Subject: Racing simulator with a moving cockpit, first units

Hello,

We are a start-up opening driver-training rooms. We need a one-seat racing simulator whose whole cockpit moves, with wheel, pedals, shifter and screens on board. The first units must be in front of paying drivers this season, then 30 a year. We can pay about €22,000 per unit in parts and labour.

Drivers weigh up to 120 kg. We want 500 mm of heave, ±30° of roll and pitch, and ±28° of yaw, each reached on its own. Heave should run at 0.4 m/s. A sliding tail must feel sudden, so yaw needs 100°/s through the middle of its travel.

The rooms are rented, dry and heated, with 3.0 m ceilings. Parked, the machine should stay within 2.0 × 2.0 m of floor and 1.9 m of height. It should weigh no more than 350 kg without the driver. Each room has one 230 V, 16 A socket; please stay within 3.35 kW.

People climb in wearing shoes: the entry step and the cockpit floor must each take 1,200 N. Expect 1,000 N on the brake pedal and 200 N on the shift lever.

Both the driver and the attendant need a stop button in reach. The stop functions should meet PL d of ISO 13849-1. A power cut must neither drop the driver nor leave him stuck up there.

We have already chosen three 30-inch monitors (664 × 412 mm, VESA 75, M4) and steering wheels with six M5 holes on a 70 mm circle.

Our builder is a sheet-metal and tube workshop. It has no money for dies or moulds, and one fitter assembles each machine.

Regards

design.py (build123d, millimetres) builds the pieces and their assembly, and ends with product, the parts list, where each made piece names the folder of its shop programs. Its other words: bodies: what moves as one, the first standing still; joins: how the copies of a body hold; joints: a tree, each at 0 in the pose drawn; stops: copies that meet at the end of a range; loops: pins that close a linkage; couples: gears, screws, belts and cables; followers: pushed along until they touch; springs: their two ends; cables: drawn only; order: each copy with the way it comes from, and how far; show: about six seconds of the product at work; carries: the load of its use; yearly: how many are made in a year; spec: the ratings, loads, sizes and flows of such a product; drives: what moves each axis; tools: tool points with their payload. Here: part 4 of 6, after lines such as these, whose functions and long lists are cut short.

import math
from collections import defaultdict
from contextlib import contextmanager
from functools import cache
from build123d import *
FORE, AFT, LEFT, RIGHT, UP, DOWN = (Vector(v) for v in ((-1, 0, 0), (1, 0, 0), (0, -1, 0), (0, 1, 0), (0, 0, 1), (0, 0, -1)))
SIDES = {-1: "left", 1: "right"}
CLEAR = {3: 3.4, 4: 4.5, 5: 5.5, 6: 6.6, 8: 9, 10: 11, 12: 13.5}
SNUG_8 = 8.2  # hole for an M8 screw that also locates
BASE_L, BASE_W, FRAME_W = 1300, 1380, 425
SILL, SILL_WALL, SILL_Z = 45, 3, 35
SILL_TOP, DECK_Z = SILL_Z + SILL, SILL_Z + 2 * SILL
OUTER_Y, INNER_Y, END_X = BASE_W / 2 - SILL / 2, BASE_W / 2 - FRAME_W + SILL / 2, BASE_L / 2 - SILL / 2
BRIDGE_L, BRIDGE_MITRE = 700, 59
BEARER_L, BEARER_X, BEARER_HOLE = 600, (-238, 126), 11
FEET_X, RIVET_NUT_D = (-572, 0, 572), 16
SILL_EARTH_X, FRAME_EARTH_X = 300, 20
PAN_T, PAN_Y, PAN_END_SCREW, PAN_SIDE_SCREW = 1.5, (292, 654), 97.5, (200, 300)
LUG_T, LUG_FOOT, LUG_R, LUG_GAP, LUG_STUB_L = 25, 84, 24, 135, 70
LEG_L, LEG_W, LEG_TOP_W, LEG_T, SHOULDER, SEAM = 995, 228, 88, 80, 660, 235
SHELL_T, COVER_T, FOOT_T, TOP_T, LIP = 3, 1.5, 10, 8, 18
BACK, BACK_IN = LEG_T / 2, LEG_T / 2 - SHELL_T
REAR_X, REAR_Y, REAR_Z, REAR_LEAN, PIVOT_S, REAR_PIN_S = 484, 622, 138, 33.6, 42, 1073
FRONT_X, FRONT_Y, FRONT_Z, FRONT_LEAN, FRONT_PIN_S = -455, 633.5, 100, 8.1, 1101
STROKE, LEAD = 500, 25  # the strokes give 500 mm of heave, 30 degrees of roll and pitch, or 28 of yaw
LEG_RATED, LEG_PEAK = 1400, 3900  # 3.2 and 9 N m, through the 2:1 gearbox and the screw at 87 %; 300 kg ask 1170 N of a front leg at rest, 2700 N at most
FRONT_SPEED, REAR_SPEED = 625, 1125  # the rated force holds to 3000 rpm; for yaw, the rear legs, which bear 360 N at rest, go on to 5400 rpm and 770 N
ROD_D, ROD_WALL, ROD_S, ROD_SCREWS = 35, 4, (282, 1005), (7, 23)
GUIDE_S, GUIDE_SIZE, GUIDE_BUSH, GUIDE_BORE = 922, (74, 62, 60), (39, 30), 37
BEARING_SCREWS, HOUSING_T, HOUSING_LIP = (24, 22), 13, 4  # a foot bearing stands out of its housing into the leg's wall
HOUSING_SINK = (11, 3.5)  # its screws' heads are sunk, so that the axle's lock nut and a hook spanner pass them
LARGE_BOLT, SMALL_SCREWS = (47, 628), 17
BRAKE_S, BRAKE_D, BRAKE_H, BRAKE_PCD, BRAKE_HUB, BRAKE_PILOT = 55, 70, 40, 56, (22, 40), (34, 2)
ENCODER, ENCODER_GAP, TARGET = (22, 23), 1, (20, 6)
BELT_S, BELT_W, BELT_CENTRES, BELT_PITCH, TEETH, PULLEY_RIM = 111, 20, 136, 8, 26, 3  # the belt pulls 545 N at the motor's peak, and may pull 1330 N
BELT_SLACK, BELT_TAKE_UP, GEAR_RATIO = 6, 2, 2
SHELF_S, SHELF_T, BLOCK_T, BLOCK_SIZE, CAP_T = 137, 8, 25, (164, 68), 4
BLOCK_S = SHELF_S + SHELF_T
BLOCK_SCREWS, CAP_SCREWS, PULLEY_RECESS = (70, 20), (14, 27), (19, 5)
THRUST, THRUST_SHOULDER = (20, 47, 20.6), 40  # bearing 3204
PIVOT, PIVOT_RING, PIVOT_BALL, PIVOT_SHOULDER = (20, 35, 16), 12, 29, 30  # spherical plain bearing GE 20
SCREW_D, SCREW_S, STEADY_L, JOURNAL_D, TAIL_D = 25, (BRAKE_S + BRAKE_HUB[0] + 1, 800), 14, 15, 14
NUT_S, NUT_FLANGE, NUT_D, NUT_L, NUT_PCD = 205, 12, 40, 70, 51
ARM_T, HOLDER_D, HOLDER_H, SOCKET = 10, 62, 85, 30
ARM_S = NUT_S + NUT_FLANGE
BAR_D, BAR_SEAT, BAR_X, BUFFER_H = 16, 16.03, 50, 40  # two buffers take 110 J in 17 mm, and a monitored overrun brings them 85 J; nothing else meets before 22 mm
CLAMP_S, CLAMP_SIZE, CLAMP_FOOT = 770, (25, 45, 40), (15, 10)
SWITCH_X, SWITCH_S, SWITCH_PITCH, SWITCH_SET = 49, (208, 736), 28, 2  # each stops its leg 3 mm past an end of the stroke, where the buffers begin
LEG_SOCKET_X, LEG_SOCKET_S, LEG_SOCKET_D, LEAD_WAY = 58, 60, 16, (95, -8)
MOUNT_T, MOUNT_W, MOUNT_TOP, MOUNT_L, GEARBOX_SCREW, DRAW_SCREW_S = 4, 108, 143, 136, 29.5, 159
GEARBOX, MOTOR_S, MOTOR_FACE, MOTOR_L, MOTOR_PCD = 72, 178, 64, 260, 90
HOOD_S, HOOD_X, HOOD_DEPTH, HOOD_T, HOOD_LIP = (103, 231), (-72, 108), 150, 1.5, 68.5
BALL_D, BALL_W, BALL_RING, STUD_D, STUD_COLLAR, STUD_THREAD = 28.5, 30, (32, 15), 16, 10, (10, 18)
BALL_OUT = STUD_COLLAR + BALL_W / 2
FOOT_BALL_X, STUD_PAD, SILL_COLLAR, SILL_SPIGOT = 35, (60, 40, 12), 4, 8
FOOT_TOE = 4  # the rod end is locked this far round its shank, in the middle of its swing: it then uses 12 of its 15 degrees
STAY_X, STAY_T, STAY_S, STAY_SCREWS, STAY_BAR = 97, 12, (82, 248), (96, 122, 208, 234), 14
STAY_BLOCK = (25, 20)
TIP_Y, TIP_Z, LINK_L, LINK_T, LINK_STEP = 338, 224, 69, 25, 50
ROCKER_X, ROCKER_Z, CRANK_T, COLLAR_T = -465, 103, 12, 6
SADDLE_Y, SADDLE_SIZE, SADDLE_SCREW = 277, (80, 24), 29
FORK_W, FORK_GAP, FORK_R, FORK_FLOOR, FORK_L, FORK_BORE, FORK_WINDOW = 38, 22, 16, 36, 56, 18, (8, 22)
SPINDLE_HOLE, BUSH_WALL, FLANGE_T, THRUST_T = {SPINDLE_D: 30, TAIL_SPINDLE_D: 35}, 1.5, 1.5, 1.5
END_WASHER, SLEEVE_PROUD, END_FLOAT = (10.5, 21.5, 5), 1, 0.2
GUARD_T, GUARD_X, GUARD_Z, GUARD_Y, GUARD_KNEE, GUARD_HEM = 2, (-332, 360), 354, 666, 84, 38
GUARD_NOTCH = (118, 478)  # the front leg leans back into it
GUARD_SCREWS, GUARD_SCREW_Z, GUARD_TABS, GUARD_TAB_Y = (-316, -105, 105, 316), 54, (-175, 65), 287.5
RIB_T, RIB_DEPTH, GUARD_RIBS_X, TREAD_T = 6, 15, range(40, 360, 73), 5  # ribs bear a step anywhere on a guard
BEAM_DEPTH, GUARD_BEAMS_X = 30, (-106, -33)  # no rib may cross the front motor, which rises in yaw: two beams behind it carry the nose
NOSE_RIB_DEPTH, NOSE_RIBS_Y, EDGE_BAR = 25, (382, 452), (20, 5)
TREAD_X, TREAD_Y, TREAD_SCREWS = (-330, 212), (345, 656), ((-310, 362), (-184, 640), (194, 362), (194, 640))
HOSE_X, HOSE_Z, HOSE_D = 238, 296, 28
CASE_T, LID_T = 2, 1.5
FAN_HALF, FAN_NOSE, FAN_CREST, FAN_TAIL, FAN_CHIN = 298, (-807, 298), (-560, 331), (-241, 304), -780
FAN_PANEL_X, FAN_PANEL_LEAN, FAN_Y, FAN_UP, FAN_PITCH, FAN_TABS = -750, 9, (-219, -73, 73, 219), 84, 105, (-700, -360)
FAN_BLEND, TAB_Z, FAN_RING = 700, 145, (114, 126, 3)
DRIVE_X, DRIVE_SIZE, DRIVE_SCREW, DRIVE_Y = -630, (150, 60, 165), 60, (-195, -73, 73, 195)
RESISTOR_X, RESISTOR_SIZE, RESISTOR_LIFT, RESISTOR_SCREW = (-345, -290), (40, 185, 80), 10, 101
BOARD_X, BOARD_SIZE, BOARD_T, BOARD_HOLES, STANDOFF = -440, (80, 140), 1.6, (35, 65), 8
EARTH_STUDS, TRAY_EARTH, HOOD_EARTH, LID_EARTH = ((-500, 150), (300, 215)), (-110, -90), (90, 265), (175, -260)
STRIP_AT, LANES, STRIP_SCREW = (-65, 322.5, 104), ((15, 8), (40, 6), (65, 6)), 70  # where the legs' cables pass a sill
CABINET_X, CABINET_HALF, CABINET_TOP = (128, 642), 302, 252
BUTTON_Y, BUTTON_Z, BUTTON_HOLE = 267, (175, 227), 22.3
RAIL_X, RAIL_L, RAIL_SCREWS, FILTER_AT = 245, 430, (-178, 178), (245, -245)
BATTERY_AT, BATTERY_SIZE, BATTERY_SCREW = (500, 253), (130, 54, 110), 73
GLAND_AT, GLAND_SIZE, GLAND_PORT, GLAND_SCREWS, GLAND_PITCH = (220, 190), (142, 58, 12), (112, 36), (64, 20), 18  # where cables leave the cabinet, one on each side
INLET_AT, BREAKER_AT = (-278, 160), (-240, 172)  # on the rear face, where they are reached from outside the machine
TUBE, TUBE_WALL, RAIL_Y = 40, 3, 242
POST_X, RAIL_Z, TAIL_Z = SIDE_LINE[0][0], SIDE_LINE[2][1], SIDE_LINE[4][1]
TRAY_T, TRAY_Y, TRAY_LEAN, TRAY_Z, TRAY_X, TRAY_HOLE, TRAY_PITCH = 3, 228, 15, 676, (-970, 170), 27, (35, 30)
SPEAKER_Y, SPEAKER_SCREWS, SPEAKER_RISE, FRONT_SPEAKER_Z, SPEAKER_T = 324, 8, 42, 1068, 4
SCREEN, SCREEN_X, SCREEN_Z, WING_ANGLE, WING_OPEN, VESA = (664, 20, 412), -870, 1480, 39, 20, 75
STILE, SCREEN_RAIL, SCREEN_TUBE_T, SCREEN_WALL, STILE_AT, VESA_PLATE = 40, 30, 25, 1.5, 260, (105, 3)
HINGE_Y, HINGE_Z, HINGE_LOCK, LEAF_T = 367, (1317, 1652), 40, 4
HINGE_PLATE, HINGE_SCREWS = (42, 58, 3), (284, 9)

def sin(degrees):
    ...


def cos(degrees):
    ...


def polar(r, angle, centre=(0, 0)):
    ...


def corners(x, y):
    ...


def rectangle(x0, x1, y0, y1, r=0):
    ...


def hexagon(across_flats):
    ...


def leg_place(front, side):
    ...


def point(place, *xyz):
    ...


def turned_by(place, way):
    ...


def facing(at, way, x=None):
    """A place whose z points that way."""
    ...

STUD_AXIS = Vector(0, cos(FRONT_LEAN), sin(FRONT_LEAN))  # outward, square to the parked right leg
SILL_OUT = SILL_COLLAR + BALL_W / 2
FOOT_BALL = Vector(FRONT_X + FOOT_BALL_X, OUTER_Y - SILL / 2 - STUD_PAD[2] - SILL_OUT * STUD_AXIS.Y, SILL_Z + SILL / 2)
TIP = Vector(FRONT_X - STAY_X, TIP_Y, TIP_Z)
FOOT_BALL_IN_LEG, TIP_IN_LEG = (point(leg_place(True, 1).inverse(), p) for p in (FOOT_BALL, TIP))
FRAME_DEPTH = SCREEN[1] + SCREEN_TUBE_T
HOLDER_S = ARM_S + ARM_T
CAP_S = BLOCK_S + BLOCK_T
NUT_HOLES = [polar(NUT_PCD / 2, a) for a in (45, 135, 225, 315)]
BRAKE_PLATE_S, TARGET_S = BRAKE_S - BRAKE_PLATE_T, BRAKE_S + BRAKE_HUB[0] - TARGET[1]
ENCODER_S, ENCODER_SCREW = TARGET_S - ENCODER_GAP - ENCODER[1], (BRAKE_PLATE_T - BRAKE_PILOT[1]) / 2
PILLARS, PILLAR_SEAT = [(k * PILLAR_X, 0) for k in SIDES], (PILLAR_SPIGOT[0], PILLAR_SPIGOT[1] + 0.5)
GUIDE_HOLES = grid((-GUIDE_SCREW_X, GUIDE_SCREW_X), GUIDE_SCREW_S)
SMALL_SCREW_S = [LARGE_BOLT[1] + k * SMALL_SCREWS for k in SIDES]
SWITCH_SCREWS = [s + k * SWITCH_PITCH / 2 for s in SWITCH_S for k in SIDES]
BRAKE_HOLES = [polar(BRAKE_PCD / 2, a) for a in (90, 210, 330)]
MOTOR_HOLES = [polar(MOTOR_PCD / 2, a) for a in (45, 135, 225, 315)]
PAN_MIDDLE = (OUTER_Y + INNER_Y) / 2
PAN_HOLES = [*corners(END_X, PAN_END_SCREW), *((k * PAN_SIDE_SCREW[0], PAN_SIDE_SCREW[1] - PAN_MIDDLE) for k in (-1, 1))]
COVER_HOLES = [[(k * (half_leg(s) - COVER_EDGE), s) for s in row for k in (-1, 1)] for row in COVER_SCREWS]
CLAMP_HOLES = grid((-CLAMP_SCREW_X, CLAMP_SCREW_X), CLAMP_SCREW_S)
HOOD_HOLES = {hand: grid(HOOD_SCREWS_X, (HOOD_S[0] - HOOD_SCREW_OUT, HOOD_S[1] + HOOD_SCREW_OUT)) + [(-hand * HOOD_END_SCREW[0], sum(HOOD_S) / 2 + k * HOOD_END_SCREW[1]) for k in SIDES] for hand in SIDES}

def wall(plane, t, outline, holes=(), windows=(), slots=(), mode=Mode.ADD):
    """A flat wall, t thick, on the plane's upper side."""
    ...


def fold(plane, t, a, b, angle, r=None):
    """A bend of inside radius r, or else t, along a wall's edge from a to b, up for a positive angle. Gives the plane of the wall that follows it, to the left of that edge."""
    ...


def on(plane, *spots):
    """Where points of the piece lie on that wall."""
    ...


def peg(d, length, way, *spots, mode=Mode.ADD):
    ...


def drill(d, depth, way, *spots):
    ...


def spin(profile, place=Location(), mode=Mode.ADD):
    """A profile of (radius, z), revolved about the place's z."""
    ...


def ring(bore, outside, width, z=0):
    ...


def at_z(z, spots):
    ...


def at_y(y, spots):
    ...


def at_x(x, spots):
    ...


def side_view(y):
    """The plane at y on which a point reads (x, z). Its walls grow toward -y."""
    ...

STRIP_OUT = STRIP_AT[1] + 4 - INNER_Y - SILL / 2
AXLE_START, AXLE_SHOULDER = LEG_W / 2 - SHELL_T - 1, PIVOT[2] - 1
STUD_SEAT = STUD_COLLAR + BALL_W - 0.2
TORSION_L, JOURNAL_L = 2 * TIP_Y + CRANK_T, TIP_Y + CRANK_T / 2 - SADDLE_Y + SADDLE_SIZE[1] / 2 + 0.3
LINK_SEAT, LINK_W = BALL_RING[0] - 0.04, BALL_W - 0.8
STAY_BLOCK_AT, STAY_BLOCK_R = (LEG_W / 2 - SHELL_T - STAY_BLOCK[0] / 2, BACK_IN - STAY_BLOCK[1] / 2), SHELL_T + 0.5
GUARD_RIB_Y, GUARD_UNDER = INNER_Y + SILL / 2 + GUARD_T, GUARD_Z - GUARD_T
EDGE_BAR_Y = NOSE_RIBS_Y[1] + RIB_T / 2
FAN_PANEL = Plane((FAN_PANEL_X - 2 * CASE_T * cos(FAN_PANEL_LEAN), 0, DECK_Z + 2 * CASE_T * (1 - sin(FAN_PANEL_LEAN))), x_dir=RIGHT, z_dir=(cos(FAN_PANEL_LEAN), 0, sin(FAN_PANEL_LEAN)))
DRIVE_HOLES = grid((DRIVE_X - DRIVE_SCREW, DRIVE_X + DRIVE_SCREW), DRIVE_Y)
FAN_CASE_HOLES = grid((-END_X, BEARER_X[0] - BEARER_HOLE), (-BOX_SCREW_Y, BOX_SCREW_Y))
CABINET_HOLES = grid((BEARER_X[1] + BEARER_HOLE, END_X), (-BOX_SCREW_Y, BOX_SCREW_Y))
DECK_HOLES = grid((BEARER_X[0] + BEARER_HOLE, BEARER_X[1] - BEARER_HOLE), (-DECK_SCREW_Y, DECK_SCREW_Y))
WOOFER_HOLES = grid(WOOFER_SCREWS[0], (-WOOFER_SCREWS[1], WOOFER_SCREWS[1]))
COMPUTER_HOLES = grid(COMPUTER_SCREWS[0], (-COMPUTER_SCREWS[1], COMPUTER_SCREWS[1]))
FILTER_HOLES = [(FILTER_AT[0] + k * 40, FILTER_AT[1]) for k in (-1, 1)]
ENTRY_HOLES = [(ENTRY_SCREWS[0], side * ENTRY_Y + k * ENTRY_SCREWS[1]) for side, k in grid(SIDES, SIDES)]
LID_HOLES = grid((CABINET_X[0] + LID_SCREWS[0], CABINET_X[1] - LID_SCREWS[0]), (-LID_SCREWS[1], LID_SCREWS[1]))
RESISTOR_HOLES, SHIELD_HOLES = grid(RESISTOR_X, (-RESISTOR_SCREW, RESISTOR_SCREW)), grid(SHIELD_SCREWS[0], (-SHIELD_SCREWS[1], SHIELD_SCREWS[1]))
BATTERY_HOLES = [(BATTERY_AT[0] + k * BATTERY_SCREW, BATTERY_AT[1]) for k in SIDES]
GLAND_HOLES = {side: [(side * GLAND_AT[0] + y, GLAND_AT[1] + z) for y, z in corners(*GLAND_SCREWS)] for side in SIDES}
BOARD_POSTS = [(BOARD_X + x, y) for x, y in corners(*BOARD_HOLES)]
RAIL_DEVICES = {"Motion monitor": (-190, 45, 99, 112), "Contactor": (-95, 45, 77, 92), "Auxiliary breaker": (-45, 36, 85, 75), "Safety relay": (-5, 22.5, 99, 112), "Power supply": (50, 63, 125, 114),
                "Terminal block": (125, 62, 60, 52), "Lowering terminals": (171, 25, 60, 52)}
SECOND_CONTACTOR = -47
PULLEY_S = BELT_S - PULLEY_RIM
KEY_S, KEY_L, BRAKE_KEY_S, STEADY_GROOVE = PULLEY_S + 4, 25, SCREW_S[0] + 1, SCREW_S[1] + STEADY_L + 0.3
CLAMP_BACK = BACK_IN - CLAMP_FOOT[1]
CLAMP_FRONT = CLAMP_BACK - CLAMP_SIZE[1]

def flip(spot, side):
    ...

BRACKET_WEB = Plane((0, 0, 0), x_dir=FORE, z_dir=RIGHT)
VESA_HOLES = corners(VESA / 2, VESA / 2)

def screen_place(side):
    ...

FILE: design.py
@cache
def make_hinge_leaf():
    """Its pin is the origin; it is welded to the back of a wing's stile."""
    seam = [point(screen_place(1), -STILE_AT + k * 15, 0, -FRAME_DEPTH) - Vector(POST_X, HINGE_Y, 0) for k in (-1, 1)]
    short = math.degrees((CLEAR[8] - 8.1) / 2 / HINGE_LOCK)
    with BuildPart() as part:
        wall(Plane.XY, LEAF_T, [(15, -56, 8), (18, -8, 20), *((p.X, p.Y) for p in seam), (50, 66, 20), (-20, 16, 16), (-32, -48, 8)],
             holes=[(SNUG_8, [(0, 0)])], slots=[(CLEAR[8], [polar(HINGE_LOCK, -90 - a) for a in (short, WING_OPEN / 2, WING_OPEN - short)])])
    return part.part


@cache
def make_hinge_plate():
    """Covers the root of a hinge stub."""
    w, h, t = HINGE_PLATE
    with BuildPart() as part:
        wall(Plane.XY, t, rectangle(-w / 2, w / 2, -h / 2, h / 2, 3), holes=[(CLEAR[5], [(0, k * HINGE_SCREWS[1]) for k in SIDES])])
    return part.part


@cache
def make_speaker_bracket():
    """Its web lies on y = 0, about the middle of its four screws."""
    t, web = SPEAKER_T, BRACKET_WEB
    top, out = SPEAKER_RISE - 2 * t, SPEAKER_Y - RAIL_Y - TUBE / 2
    with BuildPart() as part:
        wall(web, t, [(-17, -17, 4), (17, -17, 4), (17, top), (-17, top)], holes=[(CLEAR[5], corners(SPEAKER_SCREWS, SPEAKER_SCREWS))])
        shelf = fold(web, t, (-17, top), (17, top), 90)
        wall(shelf, t, [(0, 0), (34, 0), (34, out + 12, 12), (0, out + 12, 12)], holes=[(CLEAR[6], on(shelf, (0, out, 0)))])
    return part.part


@cache
def make_speaker():
    """It faces +x."""
    with BuildPart() as part:
        for z, back, half in ((0, -44, 36), (62, -38, 33), (128, -48, 38)):
            with BuildSketch(Plane.XY.offset(z)):
                with Locations(((back + 42) / 2, 0)):
                    RectangleRounded(42 - back, 2 * half, 7)
        loft(ruled=True)
        spin([(0, 0), (26, 0), (26, 3), (22, 3), (9, 11), (0, 7)], facing((42, 0, 76), FORE), Mode.SUBTRACT)
        drill(7, 10, AFT, *((-48, 0, z) for z in (16, 114)))
        with BuildSketch(Plane.XY.offset(61)):
            Rectangle(120, 120)
            with Locations((2, 0)):
                RectangleRounded(78, 64, 6, mode=Mode.SUBTRACT)
        extrude(amount=2, mode=Mode.SUBTRACT)
        drill(6, 12, UP, (0, 0, 0))
    return part.part


# Standard parts


def headed_screw(d, length, head, key):
    with BuildPart() as part:
        spin([(0, -length), (d / 2 - 0.4, -length), (d / 2, 0.4 - length), (d / 2, 0), *head])
        with BuildSketch(Plane.XY.offset(head[-1][1])):
            RegularPolygon(key / 2, 6, major_radius=False)
        extrude(amount=-0.55 * head[-1][1], mode=Mode.SUBTRACT)
    return part.part


@cache
def make_cap_screw(d, length):
    r, key = {3: (2.75, 2.5), 4: (3.5, 3), 5: (4.25, 4), 6: (5, 5), 8: (6.5, 6), 10: (8, 8), 12: (9, 10)}[d]
    return headed_screw(d, length, [(r, 0), (r, d * 0.9), (r - d * 0.1, d), (0, d)], key)


@cache
def make_button_screw(d, length):
    r, h, key = {4: (3.8, 2.2, 2.5), 5: (4.75, 2.75, 3), 6: (5.25, 3.3, 4), 8: (7, 4.4, 5), 10: (8.75, 5.5, 6)}[d]
    return headed_screw(d, length, [(r, 0), (r, 0.15 * h), (0.9 * r, 0.4 * h), (0.4 * r, h), (0, h)], key)


@cache
def make_set_screw(d, length):
    with BuildPart() as part:
        peg(d, length, DOWN, (0, 0, 0))
    return part.part


@cache
def make_nut(d, across_flats, height, collar=0):
    with BuildPart() as part:
        wall(Plane.XY, height, hexagon(across_flats), holes=[(d, [(0, 0)])])
        if collar:
            ring(d, across_flats - 1, collar, height)
    return part.part


@cache
def make_washer(bore, outside, t):
    with BuildPart() as part:
        ring(bore, outside, t)
    return part.part


# Where each copy lies, in the order in which the shop puts them together. Every steel screw without a lock nut is set with medium thread locker.

PLACES, BODIES, JOINS, ORDER = defaultdict(list), defaultdict(list), [], []
JOINTS, LOOPS, COUPLES, FOLLOWERS, DRIVES, STOPS, SPRINGS = [], [], [], [], [], [], []
benches = [ORDER]


def xyz(vector):
    return [round(v, 4) + 0.0 for v in Vector(vector)]


class Site:
    """A body, and the frame in which its places and moves are given. A move leads from a copy's place outward."""

    def __init__(self, body, frame=Location()):
        self.body, self.frame = body, frame

    def add(self, piece, *places, **joins):
        names = []
        for place in places or [Location()]:
            PLACES[piece].append(self.frame * (place.location if isinstance(place, Plane) else place))
            names.append(f"{piece}-{len(PLACES[piece])}")
        BODIES[self.body] += names
        JOINS.extend([name, other, kind] for kind, others in joins.items() for other in others for name in names)
        return names

    def put(self, copies, *moves):
        moves = [turned_by(self.frame, move) for move in moves]
        way = {"path": [xyz(m) for m in moves]} if len(moves) > 1 else {"from": xyz(moves[0].normalized()), "travel": round(moves[0].length)} if moves else {}
        benches[-1].append({"put": copies, **way})
        return copies

    def fit(self, piece, places, *moves, **joins):
        return self.put(self.add(piece, *(places if isinstance(places, list) else [places]), **joins), *moves)

    def screw(self, piece, way, spots, *moves):
        """Screws, nuts or washers that bear at these spots and come from that way."""
        return self.fit(piece, [facing(p, way) for p in spots], *(moves or [Vector(way) * 70]))

    def rivet_nuts(self, d, way, spots, wall_):
        """Set into that wall from that way, after it is coated."""
        self.fit(f"Flush rivet nut M{d}", [facing(p, way) for p in spots], Vector(way) * 14, crimp=wall_)

    def lay(self, piece, place, how, **joins):
        names = self.add(piece, place, **joins)
        benches[-1].append({"put": names, "in_place": how})
        return names

    @contextmanager
    def group(self, name, *moves):
        benches.append([])
        yield
        ORDER.append({"group": name, "steps": benches.pop()})
        self.put(["@" + name], *moves)

    def at(self, *spot):
        return xyz(point(self.frame, *spot))

    def way(self, way):
        return xyz(turned_by(self.frame, way))

    def joint(self, name, kind, on_body, spot, axis, **more):
        JOINTS.append({"name": name, "type": kind, "on": on_body.body, "moves": self.body, "at": self.at(spot), "axis": self.way(axis), **more})

    def loop(self, other, spot, axis, **more):
        LOOPS.append({"between": [self.body, other.body], "at": self.at(spot), "axis": self.way(axis), **more})


def run(start, way, up):
    """The place of a tube that starts here, runs that way and has its y toward up."""
    return facing(start, Vector(way).cross(Vector(up)), way)


def stud_screw(site, stud, seat=STUD_COLLAR + BALL_W, out=25, *moves):
    for piece, z in (("End washer", 0), ("Button screw M10x20", END_WASHER[2])):
        site.fit(piece, stud * Pos(0, 0, seat + z), turned_by(stud, UP * out), *moves)


def earth_stud(site, place, t):
    """A stud of its own through a wall t thick, with toothed washer and ring lug on bare metal. The place's z points from the head to the nut, its x along the lug."""
    site.fit("Button screw M6x16", place * Rot(180, 0, 0), turned_by(place, DOWN * 25))
    for piece, above in (("Toothed washer", 0), ("Earth lug", 0.7), ("Nut M6", 1.7)):
        site.fit(piece, place * Pos(0, 0, t + above), turned_by(place, UP * 25))


def sill_earth(side, end):
    return facing((end * SILL_EARTH_X, side * (INNER_Y + SILL / 2), SILL_MID), RIGHT * side, AFT * -end)


def frame_earth(place, sill):
    """A ring lug, screwed to bare metal of the base."""
    up = turned_by(place, UP)
    base.rivet_nuts(6, up, [place.position], sill)
    for piece, above in (("Toothed washer", 0), ("Earth lug", 0.7), ("Button screw M6x12", 1.7)):
        base.fit(piece, place * Pos(0, 0, above), up * 30)


def pin_and_clip(site, piece, place, grip):
    pin = site.fit(piece, place, turned_by(place, DOWN * (grip + 10)))
    site.fit("E-clip", place * Pos(0, 0, grip + 0.3), turned_by(place, AFT * 25), snap=pin)
    return pin


base, cockpit, rocker = Site("base"), Site("cockpit"), Site("torsion shaft")
CENTRE_SCREEN = Site(cockpit.body, facing((SCREEN_X, 0, SCREEN_Z), AFT, RIGHT))
SILL_MID, RAISED_MID = SILL_Z + SILL / 2, SILL_TOP + SILL / 2
LUG_X = (REAR_X - LUG_GAP - LUG_T, REAR_X + LUG_GAP)
FRAME_EARTH, LEG_EARTH = facing((FRAME_EARTH_X, INNER_Y, SILL_TOP), UP, LEFT), facing((-LEG_SOCKET_X, BACK_IN, LEG_SOCKET_S), RIGHT, DOWN)
CHASSIS_STUD, CABINET_STUD, TRAY_STUD = (Pos(*spot, z) * Rot(0, 0, aim) for spot, z, aim in ((EARTH_STUDS[0], DECK_Z, 0), (EARTH_STUDS[1], DECK_Z, -90), (TRAY_EARTH, TRAY_Z, 180)))
HOOD_STUD, LID_STUD = facing((FAN_TAIL[0], *HOOD_EARTH), FORE, RIGHT), facing((*LID_EARTH, CABINET_TOP), DOWN, AFT)


def sill_stud(side):
    return facing(flip(FOOT_BALL + STUD_AXIS * SILL_OUT, side), flip(-STUD_AXIS, side), AFT * side)


def pan_holes(side, z):
    return [(x, side * (PAN_MIDDLE + y), z) for x, y in sorted(PAN_HOLES)]


def side_frame(side):
    """MIG welded in a jig."""
    inward, y0 = LEFT * side, min(side * INNER_Y, side * OUTER_Y)
    outer = base.fit("Outer sill", run((side * END_X, side * OUTER_Y, SILL_MID), FORE * side, inward))
    ends = [base.fit("End sill", run((k * END_X, y0 + (1 - k) / 2 * (OUTER_Y - INNER_Y), SILL_MID), RIGHT * k, FORE * k), UP * 60, weld=outer)[0] for k in SIDES]
    inner = base.fit(f"Inner sill {SIDES[side]}", run((-side * END_X, side * INNER_Y, SILL_MID), AFT * side, -inward), UP * 60, weld=ends)
    base.fit("Sill sleeve", [run((ROCKER_X + k * SADDLE_SCREW, side * SADDLE_Y, SILL_Z), UP, AFT) for k in SIDES], UP * 60, weld=inner)
    stub = base.fit("Lug stub", run((LUG_X[0] + LUG_T / 2, side * (OUTER_Y - SILL / 2), SILL_MID), inward, UP), UP * 60, weld=outer)
    for x, under in zip(LUG_X, (stub, ends[1:])):
        base.fit("Pivot lug", facing((x, side * REAR_Y, REAR_Z), AFT, RIGHT), UP * 60, weld=under)
    pad = base.fit("Stud pad", sill_stud(side), inward * 60, weld=outer)
    base.fit("Sill stud", sill_stud(side), turned_by(sill_stud(side), UP * 30), weld=pad)
    return outer, ends, inner


def build_base():
    sills = {}
    with base.group("right side frame"):
        sills[1] = side_frame(1)
    bridges = [base.fit("Bridge", run((k * END_X, -BRIDGE_L / 2, RAISED_MID), RIGHT, UP), UP * 60, weld=[end])[0] for k, end in zip(SIDES, sills[1][1])]
    with base.group("left side frame", LEFT * 200):
        sills[-1] = side_frame(-1)
    JOINS.extend([bridge, end, "weld"] for bridge, end in zip(bridges, sills[-1][1]))
    bearers = base.fit("Bearer", [run((x, k * BEARER_L / 2, RAISED_MID), LEFT * k, AFT * k) for k, x in zip(SIDES, BEARER_X)], UP * 60, weld=sills[-1][2] + sills[1][2])
    base.fit("Bridge cap", [facing((END_X, k * BRIDGE_L / 2, RAISED_MID), (0, k * cos(BRIDGE_MITRE), sin(BRIDGE_MITRE)), (0, sin(BRIDGE_MITRE), -k * cos(BRIDGE_MITRE))) for k in SIDES], UP * 60, weld=bridges[1:])
    for member, x in zip(bridges + bearers, (-END_X, END_X, *BEARER_X)):
        base.rivet_nuts(5, UP, at_z(DECK_Z, [p for p in FAN_CASE_HOLES + DECK_HOLES + CABINET_HOLES if abs(p[0] - x) < SILL / 2]), [member])
    frame_earth(FRAME_EARTH, sills[1][2])
    for side in SIDES:
        outer, ends, inner = sills[side]
        strip = Pos(STRIP_AT[0], side * (INNER_Y + SILL / 2), 0) * Rot(0, 0, 90 - 90 * side)
        for k, member in enumerate((ends[:1], inner, ends[1:])):
            base.rivet_nuts(5, DOWN, pan_holes(side, SILL_Z)[2 * k:2 * k + 2], member)
        base.rivet_nuts(5, RIGHT * side, [(x, side * BASE_W / 2, GUARD_SCREW_Z) for x in GUARD_SCREWS], outer)
        base.rivet_nuts(5, UP, [(x, side * GUARD_TAB_Y, SILL_TOP) for x in GUARD_TABS], inner)
        base.rivet_nuts(5, RIGHT * side, [point(strip, k * STRIP_SCREW, 0, SILL_MID) for k in SIDES], inner)
        for end in SIDES:
            frame_earth(sill_earth(side, end), inner)
        base.fit("Cable strip", strip, UP * 100)
        base.screw("Button screw M5x25", RIGHT * side, [point(strip, k * STRIP_SCREW, STRIP_OUT, SILL_MID) for k in SIDES])
        base.fit("Rivet nut", [Pos(x, side * OUTER_Y, SILL_Z) for x in FEET_X], DOWN * 25, crimp=sills[side][0])
        for x in FEET_X:
            foot = Pos(x, side * OUTER_Y, 0)
            with base.group(f"foot {len(PLACES['Foot stud']) + 1}", DOWN * 40):
                base.put(base.add("Levelling foot", foot) + base.add("Foot stud", foot))
                base.fit("Thin nut M12", foot * Pos(0, 0, SILL_Z - 1.5 - 6), UP * 50)


def crank_stud(side):
    return facing(flip(TIP + AFT * BALL_OUT + DOWN * LINK_L, side), FORE)


def build_torsion_shaft():
    saddle = lambda side, up: run((ROCKER_X, side * SADDLE_Y, ROCKER_Z), AFT, up)
    base.fit("Saddle", [saddle(k, UP) for k in SIDES], UP * 40)
    with rocker.group("torsion shaft", UP * 200):
        shaft = rocker.fit("Torsion tube", run((ROCKER_X, -TIP_Y - CRANK_T / 2, ROCKER_Z), RIGHT, UP))
        for k in SIDES:
            rocker.fit("Torsion collar", facing((ROCKER_X, k * (SADDLE_Y - SADDLE_SIZE[1] / 2 - 0.3), ROCKER_Z), LEFT * k), RIGHT * k * 100, weld=shaft)
            crank = rocker.fit("Crank", Pos(ROCKER_X, 0, ROCKER_Z) * side_view(k * TIP_Y + CRANK_T / 2).location, RIGHT * k * 30, weld=shaft)
            rocker.fit("Ball stud", crank_stud(k), FORE * 30, weld=crank)
        for k in SIDES:
            rocker.fit("Torsion plug", facing((ROCKER_X, k * TORSION_L / 2, ROCKER_Z), RIGHT * k), RIGHT * k * 20, press=shaft)
    base.fit("Saddle", [saddle(k, DOWN) for k in SIDES], UP * 60)
    bolts = [(ROCKER_X + x, y) for x, y in corners(SADDLE_SCREW, SADDLE_Y)]
    base.screw("Cap screw M8x110", UP, at_z(2 * ROCKER_Z - SILL_TOP, bolts), UP * 120)
    base.screw("Lock nut M8", DOWN, at_z(SILL_Z, bolts), DOWN * 20)
    rocker.joint("torsion shaft", "hinge", base, (ROCKER_X, 0, ROCKER_Z), RIGHT)


def weld_leg(leg, front, hand):
    shell = leg.fit("Front leg shell" if front else "Rear leg shell", Location())
    on_hand = lambda s, length: Pos(0, 0, s + length * (hand > 0)) * Rot(0, 90 + 90 * hand, 0)
    shelf = leg.fit("Leg shelf", on_hand(SHELF_S, SHELF_T), DOWN * 160, weld=shell)
    for k in () if front else SIDES:
        leg.fit("Nut plate", facing((k * (LEG_W / 2 - SHELL_T), 0, PIVOT_S), FORE * k, UP.cross(FORE * k)), DOWN * 90, weld=shell)
    if front:
        leg.fit("Stay block", on_hand(STAY_S[0], STAY_S[1] - STAY_S[0]) * Pos(STAY_BLOCK_AT), DOWN * 260, weld=shell + shelf)
        leg.fit("Front foot plate", Pos(0, 0, FOOT_T * (1 + (hand < 0))) * Rot(0, 90 - 90 * hand, 0), DOWN * 30, weld=shell)
    else:
        leg.fit("Rear foot plate", Location(), DOWN * 30, weld=shell)
    leg.fit("Gearbox mount", Location(), RIGHT * 30, weld=shell)
    top = leg.fit("Top plate", Pos(0, 0, LEG_L - TOP_T), UP * 30, weld=shell)
    leg.rivet_nuts(5, LEFT, at_y(COVER_T - BACK, COVER_HOLES[0] + COVER_HOLES[1]), shell)
    leg.rivet_nuts(5, RIGHT, at_y(BACK, HOOD_HOLES[hand]), shell)
    leg.fit("Blanking plug", facing((-hand * LARGE_BOLT[0], BACK, LARGE_BOLT[1]), RIGHT), RIGHT * 15, snap=shell)
    leg.fit("Small blanking plug", [facing((-hand * LARGE_BOLT[0], BACK, s), RIGHT) for s in SMALL_SCREW_S], RIGHT * 15, snap=shell)
    return top

def build_screw(name, leg, rod, screw):
    """Screw, bearing, pulley, nut and guide bars go into the leg as one."""
    bars = [(k * BAR_X, 0) for k in SIDES]
    with leg.group(name + " screw", LEFT * 120):
        housing = leg.fit("Bearing block", Pos(0, 0, BLOCK_S))
        seat = Pos(0, 0, CAP_S - THRUST[2])
        leg.put(leg.add("Thrust bearing outer", seat, press=housing) + (inner := screw.add("Thrust bearing inner", seat)), UP * 40)
        leg.fit("Bearing cap", Pos(0, 0, CAP_S), UP * 20)
        leg.screw("Button screw M5x12", UP, at_z(CAP_S + CAP_T, corners(*CAP_SCREWS)))
        with leg.group(name + " nut", UP * 200):
            shaft, nut = screw.add("Ball screw", Location(), press=inner), rod.add("Ball nut", Pos(0, 0, NUT_S))  # its k5 journal is drawn at 20
            leg.put(shaft + nut)
            arm = rod.fit("Carriage arm", Pos(0, 0, ARM_S), UP * 600)
            rod.fit("Bush 16", [Pos(*bar, ARM_S) for bar in bars], UP * 30, press=arm)
            holder = rod.fit("Nut holder", Pos(0, 0, HOLDER_S), UP * 600)
            rod.screw("Cap screw M6x35", DOWN, at_z(NUT_S, NUT_HOLES), DOWN * 200)
            screw.fit("Screw steady", Pos(0, 0, SCREW_S[1]), UP * 30)
            screw.fit("Steady circlip", Pos(0, 0, STEADY_GROOVE + 0.05), UP * 20, snap=shaft)
        screw.fit("Pulley key", Pos(0, 0, KEY_S), AFT * 100)
        pulley = screw.fit("Screw pulley", Pos(0, 0, PULLEY_S), DOWN * 140)
        for s in (6, 12):
            screw.fit("Shaft nut", Pos(0, 0, PULLEY_S - s), DOWN * 110)
        for bar in bars:
            buffer = leg.fit("Buffer", Pos(*bar, CAP_S + CAP_T), (2 * bar[0], 0, 0))
            guide = leg.fit("Guide bar", Pos(*bar, BLOCK_S), UP * 660, press=buffer)
            leg.fit("Buffer", Pos(*bar, CLAMP_S - BUFFER_H), UP * 90, press=guide)
        for k, face in zip(SIDES, (-CLAMP_BACK, BACK_IN)):
            with leg.group(f"{name} {SIDES[k]} bar clamp", UP * 220):
                foot = leg.fit("Clamp foot", Rot(0, 0, 90 - 90 * k) * side_view(face).location)
                leg.fit("Bar clamp", Pos(k * BAR_X, 0, CLAMP_S), LEFT * 20, weld=foot)
    leg.screw("Cap screw M6x35", UP, at_z(CAP_S + CAP_T, corners(*BLOCK_SCREWS)), UP * 80, LEFT * 100)
    leg.screw("Button screw M6x12", RIGHT, at_y(BACK, CLAMP_HOLES))
    leg.screw("Set screw M6x10", LEFT, [(x, CLAMP_FRONT, CLAMP_S + CLAMP_SIZE[2] / 2) for x, _ in bars])
    return shaft, nut, pulley, holder


def build_brake(name, leg, screw):
    """It goes on after the belt, and comes off through the lower cover."""
    seat, under = Pos(0, 0, BRAKE_S), BRAKE_PLATE_S
    screw.fit("Brake shim", Pos(0, 0, BRAKE_S + BRAKE_HUB[1]), DOWN * 25, LEFT * 100)
    screw.fit("Brake key", Pos(0, 0, BRAKE_KEY_S), AFT * 10, LEFT * 100)
    with leg.group(name + " brake", DOWN * (BRAKE_HUB[1] - BRAKE_HUB[0]), LEFT * 120):
        leg.fit("Brake plate", Pos(0, 0, under))
        leg.put(leg.add("Brake", seat) + screw.add("Brake disc", seat), UP * 20)
        leg.screw("Button screw M5x20", DOWN, at_z(under, BRAKE_HOLES))
        leg.fit("Brake pillar", [Pos(*p, BRAKE_S) for p in PILLARS], UP * 20)
        leg.screw("Button screw M6x16", DOWN, at_z(under, PILLARS))
    leg.screw("Cap screw M6x35", UP, at_z(CAP_S + CAP_T, PILLARS), UP * 80, LEFT * 100)
    screw.fit("Encoder target", Pos(0, 0, TARGET_S), DOWN * 44, LEFT * 100)
    screw.screw("Button screw M5x12", DOWN, [(0, 0, TARGET_S + 3)], DOWN * 100)
    leg.fit("Screw encoder", Pos(0, 0, ENCODER_S), DOWN * 26, LEFT * 100)
    leg.screw("Set screw M5x10", LEFT, [(0, -ENCODER[0] / 2 + 0.02 - 10, under + ENCODER_SCREW)])


def build_drive(name, leg, gear, rotor, hand):
    box = Pos(0, BELT_CENTRES, MOTOR_S) * Rot(0, 0, 90 - 90 * hand)
    flange = box * facing((MOTOR_FACE, 0, 0), AFT, RIGHT) * Rot(0, 0, -90 * hand)
    bevels = gear.add("Gearbox output", box), rotor.add("Gearbox input", box * Rot(-90 * hand, 0, 0))
    leg.put(leg.add("Gearbox", box) + bevels[0] + bevels[1], UP * 120)
    leg.screw("Button screw M6x12", DOWN, [(x, BELT_CENTRES + y, MOUNT_TOP - MOUNT_T) for x, y in corners(GEARBOX_SCREW, GEARBOX_SCREW)])
    belt = leg.lay("Belt", Pos(0, 0, BELT_S), "threaded")  # endless: it is passed through the leg's window and, while slack, over the screw's pulley from below
    pulley = gear.fit("Gearbox pulley", box * Pos(0, 0, PULLEY_S - MOTOR_S), DOWN * 50)
    for piece, below in (("Pulley washer", 0), ("Button screw M5x12", 2)):
        gear.screw(piece, DOWN, [(0, BELT_CENTRES, PULLEY_S + PULLEY_RECESS[1] - below)], DOWN * 40)
    leg.screw("Button screw M6x20", RIGHT, [(0, BACK + MOUNT_L + 2 * MOUNT_T, DRAW_SCREW_S)])
    motor = leg.put(leg.add("Motor", flange) + rotor.add("Motor rotor", flange), AFT * hand * 60)
    leg.fit("Cap screw M6x16", [flange * Pos(*p, 10) for p in MOTOR_HOLES], AFT * hand * 280)
    hood = Pos(0, BACK, sum(HOOD_S) / 2) * Rot(0, 90 - 90 * hand, 0)
    with leg.group(name + " hood", RIGHT * 170):
        leg.fit("Hood cheek", hood, DOWN * hand * 20, weld=leg.fit("Drive hood", hood))
    leg.screw("Button screw M5x10", RIGHT, at_y(BACK + HOOD_T, HOOD_HOLES[hand]))
    gear.joint(name + " gear", "hinge", leg, (0, BELT_CENTRES, MOTOR_S), UP)
    rotor.joint(name + " rotor", "hinge", leg, (0, BELT_CENTRES, MOTOR_S), AFT * hand)
    COUPLES.append({"follows": name + " rotor", "drive": name + " gear", "ratio": GEAR_RATIO, "between": bevels[1] + bevels[0], "unit": True})
    return motor, pulley, belt


def build_head(name, rod, front, holder):
    pin_s = FRONT_PIN_S if front else REAR_PIN_S
    fork, floor = Site(name + " fork", rod.frame) if front else rod, pin_s - FORK_FLOOR + 0.15 * front
    with rod.group(name + " rod", UP * 780):
        tube_ = rod.fit("Rod", Pos(0, 0, ROD_S[0]), glue=holder)  # retaining compound
        rod.fit("Front rod plug" if front else "Rear rod plug", Pos(0, 0, ROD_S[1]), UP * 30, weld=tube_)
    rod.screw("Button screw M8x16", LEFT, [(0, -HOLDER_D / 2, ROD_S[0] + s) for s in ROD_SCREWS])
    if front:
        rod.fit("Thrust washer", Pos(0, 0, pin_s - FORK_L - THRUST_T), UP * 40)
        with rod.group(name + " fork", UP * 40):
            eye_ = fork.fit("Fork", Pos(0, 0, pin_s))
            for s in (10, 0):
                fork.fit("Bush 16", Pos(0, 0, pin_s - FORK_L + s), DOWN * 30, press=eye_)
        fork.joint(name + " swivel", "hinge", rod, (0, 0, pin_s), UP)
    else:
        fork.fit("Fork", Pos(0, 0, pin_s), UP * 40)
    rod.screw("End washer", UP, [(0, 0, floor)])
    rod.screw("Cap screw M10x20", UP, [(0, 0, floor + END_WASHER[2])], UP * 90)
    return fork


def build_stay(name, side, leg, hand):
    link, ball = Site(name + " link"), flip(TIP, side)
    stud = facing(flip(TIP + RIGHT * BALL_OUT, side), LEFT * side)
    on_leg = Site(leg.body)
    with base.group(name + " stay", FORE * 60, UP * 300):
        stay = leg.fit("Stay", facing((-hand * STAY_X, 0, 0), AFT, RIGHT))
        on_leg.fit("Ball stud", stud, LEFT * side * 30, weld=stay)
        with base.group(name + " link", LEFT * side * 60):
            place = run(ball, AFT, UP)
            bar = link.fit("Link", place)
            link.put(link.add("Link bearing", place, press=bar) + on_leg.add("Link ball", place), LEFT * side * 40)
            for k in SIDES:
                link.fit("Bush 16", facing(Vector(ball) + DOWN * LINK_L + AFT * k * LINK_W / 2, FORE * k), AFT * k * 20, press=bar)
        stud_screw(on_leg, stud)
    leg.screw("Cap screw M6x35", LEFT, [(-hand * STAY_X, BACK_IN - STAY_BLOCK[1], s) for s in STAY_SCREWS], LEFT * 36, AFT * hand * 13, LEFT * 100)
    stud_screw(rocker, crank_stud(side), STUD_SEAT)
    link.joint(name + " link", "hinge", rocker, Vector(ball) + DOWN * LINK_L, AFT)
    link.loop(leg, ball, RIGHT, type="ball")


def build_leg(front, side):
    name, frame, hand = f"{'front' if front else 'rear'} {SIDES[side]}", leg_place(front, side), -side if front else side
    leg, rod, screw, gear, rotor = (Site(f"{name} {part}", frame) for part in ("leg", "rod", "screw", "gear", "rotor"))
    foot = Site(base.body, frame)
    with base.group(name + " leg", *([turned_by(frame, RIGHT * 60), UP * 400] if front else [UP * 400])):
        top = weld_leg(leg, front, hand)
        leg.fit("Wiper", Pos(0, 0, LEG_L - TOP_T), UP * 30, snap=top)
        with leg.group(name + " guide", DOWN * 90, LEFT * 100):
            guide = leg.fit("Guide housing", Pos(0, 0, GUIDE_S))
            leg.fit("Guide bush", Pos(0, 0, GUIDE_S + GUIDE_SIZE[2] - GUIDE_BUSH[1]), UP * 40, press=guide)
        leg.screw("Button screw M8x20", RIGHT, at_y(BACK, GUIDE_HOLES))  # tightened once the rod is in
        leg.fit("Limit switch", [facing((SWITCH_X, BACK_IN, s), LEFT, AFT) for s in SWITCH_S], LEFT * 100)
        leg.screw("Button screw M5x10", RIGHT, [(SWITCH_X, BACK, s) for s in SWITCH_SCREWS])
        leg.screw("Leg socket", RIGHT, [(LEG_SOCKET_X, BACK, LEG_SOCKET_S)])
        leg.screw("Socket nut", LEFT, [(LEG_SOCKET_X, BACK_IN, LEG_SOCKET_S)], LEFT * 100)
        earth_stud(leg, LEG_EARTH, SHELL_T)
        leg.screw("Cap screw M12x20", LEFT, [(hand * LARGE_BOLT[0], BACK_IN, LARGE_BOLT[1])], LEFT * 120)
        leg.screw("Nut M12", RIGHT, [(hand * LARGE_BOLT[0], BACK, LARGE_BOLT[1])])
        leg.screw("Button screw M4x12", RIGHT, [(hand * LARGE_BOLT[0], BACK, s) for s in SMALL_SCREW_S])
        leg.screw("Lock nut M4", LEFT, [(hand * LARGE_BOLT[0], BACK_IN, s) for s in SMALL_SCREW_S], LEFT * 120)
        shaft, nut, big, holder = build_screw(name, leg, rod, screw)
        fork = build_head(name, rod, front, holder)
        motor, small, belt = build_drive(name, leg, gear, rotor, hand)
        build_brake(name, leg, screw)
        if front:
            ball = Pos(hand * FOOT_BALL_X, FOOT_BALL_IN_LEG.Y, FOOT_BALL_IN_LEG.Z) * Rot(0, 0, -hand * FOOT_TOE)
            with leg.group(name + " rod end", DOWN * 50):
                leg.put(leg.add("Rod end", ball) + base.add("Rod end ball", sill_stud(side) * Pos(0, 0, SILL_OUT)))
                leg.fit("Thin nut M16", Pos(hand * FOOT_BALL_X, FOOT_BALL_IN_LEG.Y, FOOT_T - 8), UP * 50)
        for k in () if front else SIDES:
            seat = facing((k * (LEG_W / 2 + HOUSING_T), 0, PIVOT_S), FORE * k, UP.cross(FORE * k))
            with leg.group(f"{name} {SIDES[k]} foot bearing", AFT * k * 30):
                housing = leg.fit("Foot housing", seat)
                middle = seat * Pos(0, 0, HOUSING_LIP + PIVOT_RING / 2)
                leg.put(leg.add("Foot bearing outer", middle, press=housing) + foot.add("Foot bearing inner", middle), FORE * k * 30)
            leg.screw("Button screw M6x20", AFT * k, [point(seat, *p, HOUSING_SINK[1]) for p in corners(*BEARING_SCREWS)])
    if front:
        stud_screw(base, sill_stud(side), SILL_COLLAR + BALL_W, 25, DOWN * 60)
        build_stay(name, side, leg, hand)
        leg.joint(name + " foot", "ball", base, (hand * FOOT_BALL_X, FOOT_BALL_IN_LEG.Y, FOOT_BALL_IN_LEG.Z), RIGHT, range={"tilt": [-12, 12], "lean": [-12, 12], "turn": [-25, 25]})
    else:
        for k in SIDES:
            base.fit("Axle nut", facing((REAR_X + k * LUG_GAP, side * REAR_Y, REAR_Z), FORE * k), UP * 60)
            base.fit("Foot axle", facing((REAR_X + k * AXLE_START, side * REAR_Y, REAR_Z), AFT * k), AFT * k * 60)
        leg.joint(name + " foot", "hinge", base, (0, 0, PIVOT_S), turned_by(frame.inverse(), AFT))
    for piece, holes in zip(("Lower cover", "Upper cover"), COVER_HOLES):
        leg.fit(piece, side_view(COVER_T - BACK), LEFT * 15, UP * 300)
        leg.screw("Button screw M5x12", LEFT, at_y(-BACK, holes), LEFT * 15)
    rod.joint(name, "slide", leg, (0, 0, LEG_L), UP, range=[0, STROKE])
    screw.joint(name + " screw", "hinge", leg, (0, 0, CAP_S), UP)
    COUPLES.append({"follows": name + " screw", "drive": name, "ratio": -360 / LEAD, "between": shaft + nut, "unit": True})
    COUPLES.append({"follows": name + " gear", "drive": name + " screw", "between": small + big, "belt": belt[0]})
    DRIVES.append({"joint": name, "by": motor, "rated": LEG_RATED, "peak": LEG_PEAK, "speed": FRONT_SPEED if front else REAR_SPEED, "brake": True})
    return fork


def panel_button(site, piece, place):
    out = turned_by(place, UP)
    site.fit(piece, place, out * 60)
    site.fit("Button nut", place * Pos(0, 0, -CASE_T - 6), out * -48, UP * 150)


def build_electrics():
    floor = DECK_Z + CASE_T
    with base.group("fan housing", UP * 300):
        chassis = base.fit("Fan chassis", Location())
        base.fit("Fan ring", [FAN_PANEL.location * Pos(y, FAN_UP, -FAN_RING[2]) for y in FAN_Y], FAN_PANEL.z_dir * -20, weld=chassis)
        base.fit("Standoff M3x8", [Pos(*p, DECK_Z) for p in BOARD_POSTS], DOWN * 20, press=chassis)
        for k in SIDES:
            base.rivet_nuts(4, RIGHT * k, [(x, k * (FAN_HALF - LID_T), TAB_Z) for x in FAN_TABS], chassis)
        base.rivet_nuts(4, UP, at_z(floor, RESISTOR_HOLES + SHIELD_HOLES + ENTRY_HOLES), chassis)
        earth_stud(base, CHASSIS_STUD, CASE_T)
        base.fit("Fan", [FAN_PANEL.location * Pos(y, FAN_UP, CASE_T) for y in FAN_Y], UP * 5 + AFT * 30, UP * 200)
        for piece, way, depth in (("Cap screw M4x50", -1, 0), ("Lock nut M4", 1, CASE_T + 38)):
            base.screw(piece, FAN_PANEL.z_dir * way, [FAN_PANEL.from_local_coords((y + dx, FAN_UP + dy, depth)) for y in FAN_Y for dx, dy in corners(FAN_PITCH / 2, FAN_PITCH / 2)])
        base.fit("Servo drive", [Pos(DRIVE_X, y, floor) for y in DRIVE_Y], UP * 200)
        base.screw("Button screw M5x10", DOWN, at_z(DECK_Z, DRIVE_HOLES))
        base.fit("Braking resistor", [Pos(x, 0, floor) for x in RESISTOR_X], UP * 200)
        base.screw("Button screw M4x10", UP, at_z(floor + 2, RESISTOR_HOLES), UP * 200)
        base.fit("Heat shield", Location(), UP * 200)
        base.screw("Button screw M4x10", UP, at_z(floor + LID_T, SHIELD_HOLES), UP * 200)
        base.fit("Controller board", Pos(BOARD_X, 0, DECK_Z + STANDOFF), UP * 200)
        base.screw("Cap screw M3x6", UP, at_z(DECK_Z + STANDOFF + BOARD_T, BOARD_POSTS), UP * 200)
    base.screw("Button screw M5x12", UP, at_z(floor, FAN_CASE_HOLES), UP * 250)
    for word in SIDES.values():
        base.fit(f"Cable entry {word}", Location(), UP * 250)
    base.screw("Button screw M4x12", UP, at_z(floor + 5, ENTRY_HOLES), UP * 250)
    with base.group("deck", UP * 400):
        base.fit("Deck", Pos(0, 0, DECK_Z))
        base.fit("Subwoofer", Pos(0, 0, floor), UP * 20)
        base.screw("Button screw M6x12", DOWN, at_z(DECK_Z, WOOFER_HOLES))
    base.screw("Button screw M5x12", UP, at_z(floor, DECK_HOLES), UP * 400)
    with base.group("cabinet", UP * 20, AFT * 700):
        cabinet = base.fit("Cabinet", Location())
        base.rivet_nuts(4, UP, at_z(CABINET_TOP - LID_T, LID_HOLES), cabinet)
        base.rivet_nuts(4, UP, [(RAIL_X, y, floor) for y in RAIL_SCREWS] + at_z(floor, BATTERY_HOLES), cabinet)
        base.rivet_nuts(4, FORE, at_x(CABINET_X[0], GLAND_HOLES[-1] + GLAND_HOLES[1]), cabinet)
        earth_stud(base, CABINET_STUD, CASE_T)
        base.fit("Computer", Location(), FORE * 22, UP * 150)
        base.fit("Mains filter", Pos(*FILTER_AT, floor), UP * 150)
        base.screw("Button screw M5x10", DOWN, at_z(DECK_Z, COMPUTER_HOLES + FILTER_HOLES))
        rail_ = base.fit("Mounting rail", Pos(RAIL_X, 0, floor), UP * 150)
        base.fit("Battery module", Pos(*BATTERY_AT, floor), UP * 150)
        base.screw("Button screw M4x10", UP, [(RAIL_X, y, floor + 1) for y in RAIL_SCREWS] + at_z(floor + 2, BATTERY_HOLES), UP * 150)
        for piece, (y, *_) in RAIL_DEVICES.items():
            base.fit(piece, Pos(RAIL_X, y, floor), UP * 150, snap=rail_)
        base.fit("Contactor", Pos(RAIL_X, RAIL_DEVICES["Contactor"][0] + SECOND_CONTACTOR, floor), UP * 150, snap=rail_)
        for side, word in SIDES.items():
            base.fit(f"Cabinet entry {word}", Location(), FORE * 20)
            base.screw("Button screw M4x20", FORE, at_x(CABINET_X[0] - GLAND_SIZE[2], GLAND_HOLES[side]))
    base.screw("Button screw M5x12", UP, at_z(floor, CABINET_HOLES), UP * 150)
    for piece, spot in (("Mains inlet", INLET_AT), ("Circuit breaker", BREAKER_AT)):
        base.fit(piece, facing((CABINET_X[1], *spot), AFT, RIGHT), AFT * 45, snap=cabinet)
    base.fit("Stop collar", facing((CABINET_X[1], BUTTON_Y, BUTTON_Z[0]), AFT), AFT * 20)
    panel_button(base, "Stop button", facing((CABINET_X[1], BUTTON_Y, BUTTON_Z[0]), AFT))
    for k in SIDES:  # the right one resets the safety relay, the left one lowers the cockpit
        panel_button(base, "Start button", facing((CABINET_X[1], k * BUTTON_Y, BUTTON_Z[1]), AFT))


def close_base():
    """Both lids and the floor pans go on, and come off, with legs and guards in place."""
    for piece, stud, moves in (("Cabinet lid", LID_STUD, (UP * 20, AFT * 700)), ("Fan hood", HOOD_STUD, (UP * 260,))):
        with base.group(piece.lower(), *moves):
            base.fit(piece, Location())
            earth_stud(base, stud, LID_T)
    base.screw("Button screw M4x10", UP, at_z(CABINET_TOP, LID_HOLES))
    for side in SIDES:
        base.screw("Button screw M4x10", RIGHT * side, [(x, side * FAN_HALF, TAB_Z) for x in FAN_TABS], RIGHT * side * 20)
        base.fit("Floor pan", Pos(0, side * PAN_MIDDLE, SILL_Z - PAN_T * (side > 0)) * Rot(90 - 90 * side, 0, 0), DOWN * 20)
        base.screw("Button screw M5x12", DOWN, pan_holes(side, SILL_Z - PAN_T), DOWN * 20)


def build_guards():
    for side, word in SIDES.items():
        with base.group(word + " guard", UP * 320):
            guard_ = base.fit(f"Guard {word}", Location())
            crossing = lambda places: [run((x, side * GUARD_RIB_Y, GUARD_UNDER), RIGHT * side, UP) for x in places]
            lengthwise = lambda way: [run(Vector(GUARD_BEAMS_X[0], side * y, GUARD_UNDER) + way * RIB_T / 2, way, UP) for y in NOSE_RIBS_Y]
            base.fit("Guard rib", crossing(GUARD_RIBS_X), DOWN * 320, weld=guard_)
            beams = base.fit("Guard beam", crossing(GUARD_BEAMS_X), DOWN * 320, weld=guard_)
            base.fit("Backing rib", lengthwise(AFT), DOWN * 320, weld=guard_ + beams)
            noses = base.fit("Nose rib", lengthwise(FORE), DOWN * 320, weld=guard_ + beams[:1])
            edge = (GUARD_X[0] + GUARD_NOTCH[0] + EDGE_BAR[0] / 2, side * EDGE_BAR_Y, GUARD_UNDER - EDGE_BAR[1] / 2)
            base.fit("Edge bar", run(edge, RIGHT * side, FORE), DOWN * 320, weld=guard_ + noses[1:])
            if side < 0:
                base.rivet_nuts(4, UP, [(x, -y, GUARD_Z) for x, y in TREAD_SCREWS], guard_)
                base.fit("Tread plate", Pos(0, 0, GUARD_Z), UP * 20)
                base.screw("Button screw M4x12", UP, [(x, -y, GUARD_Z + TREAD_T) for x, y in TREAD_SCREWS])
            else:
                base.screw("Hose fitting", LEFT, [(HOSE_X, INNER_Y + SILL / 2, HOSE_Z)])
                base.screw("Fitting nut", RIGHT, [(HOSE_X, INNER_Y + SILL / 2 + GUARD_T, HOSE_Z)], RIGHT * 30, DOWN * 300)
        base.screw("Button screw M5x12", RIGHT * side, [(x, side * (BASE_W / 2 + GUARD_T), GUARD_SCREW_Z) for x in GUARD_SCREWS])
        base.screw("Button screw M5x12", UP, [(x, side * GUARD_TAB_Y, SILL_TOP + GUARD_T) for x in GUARD_TABS], UP * 300)


def screen_frame(site):
    """Two stiles, two rails and the VESA channel, welded."""
    depth, low = SCREEN_TUBE_T / 2 - FRAME_DEPTH, -SCREEN[2] / 2
    stiles = site.fit("Stile", run((-STILE_AT, low, depth), RIGHT, FORE))
    rails = site.fit("Screen rail", [Pos(STILE / 2 - STILE_AT, k * (SCREEN[2] - SCREEN_RAIL) / 2, depth) for k in SIDES], UP * 40, weld=stiles)
    stiles = stiles + site.fit("Stile", run((STILE_AT, low, depth), RIGHT, FORE), UP * 40, weld=rails)
    site.fit("VESA channel", Pos(0, 0, -FRAME_DEPTH - VESA_PLATE[1]), DOWN * 40, weld=rails)
    return stiles


def hang_monitor(site, stiles):
    for x, stile in zip((-STILE_AT, STILE_AT), stiles):
        site.fit("Stile plug", facing((x, SCREEN[2] / 2 - 2, SCREEN_TUBE_T / 2 - FRAME_DEPTH), RIGHT, AFT), RIGHT * 20, press=[stile])
    site.screw("Monitor spacer", UP, at_z(-FRAME_DEPTH, VESA_HOLES))
    site.fit("Monitor", Location(), UP * 60)
    for piece, above in (("Large washer M4", 0), ("Button screw M4x35", 1)):
        site.screw(piece, DOWN, at_z(-FRAME_DEPTH - VESA_PLATE[1] - above, VESA_HOLES))
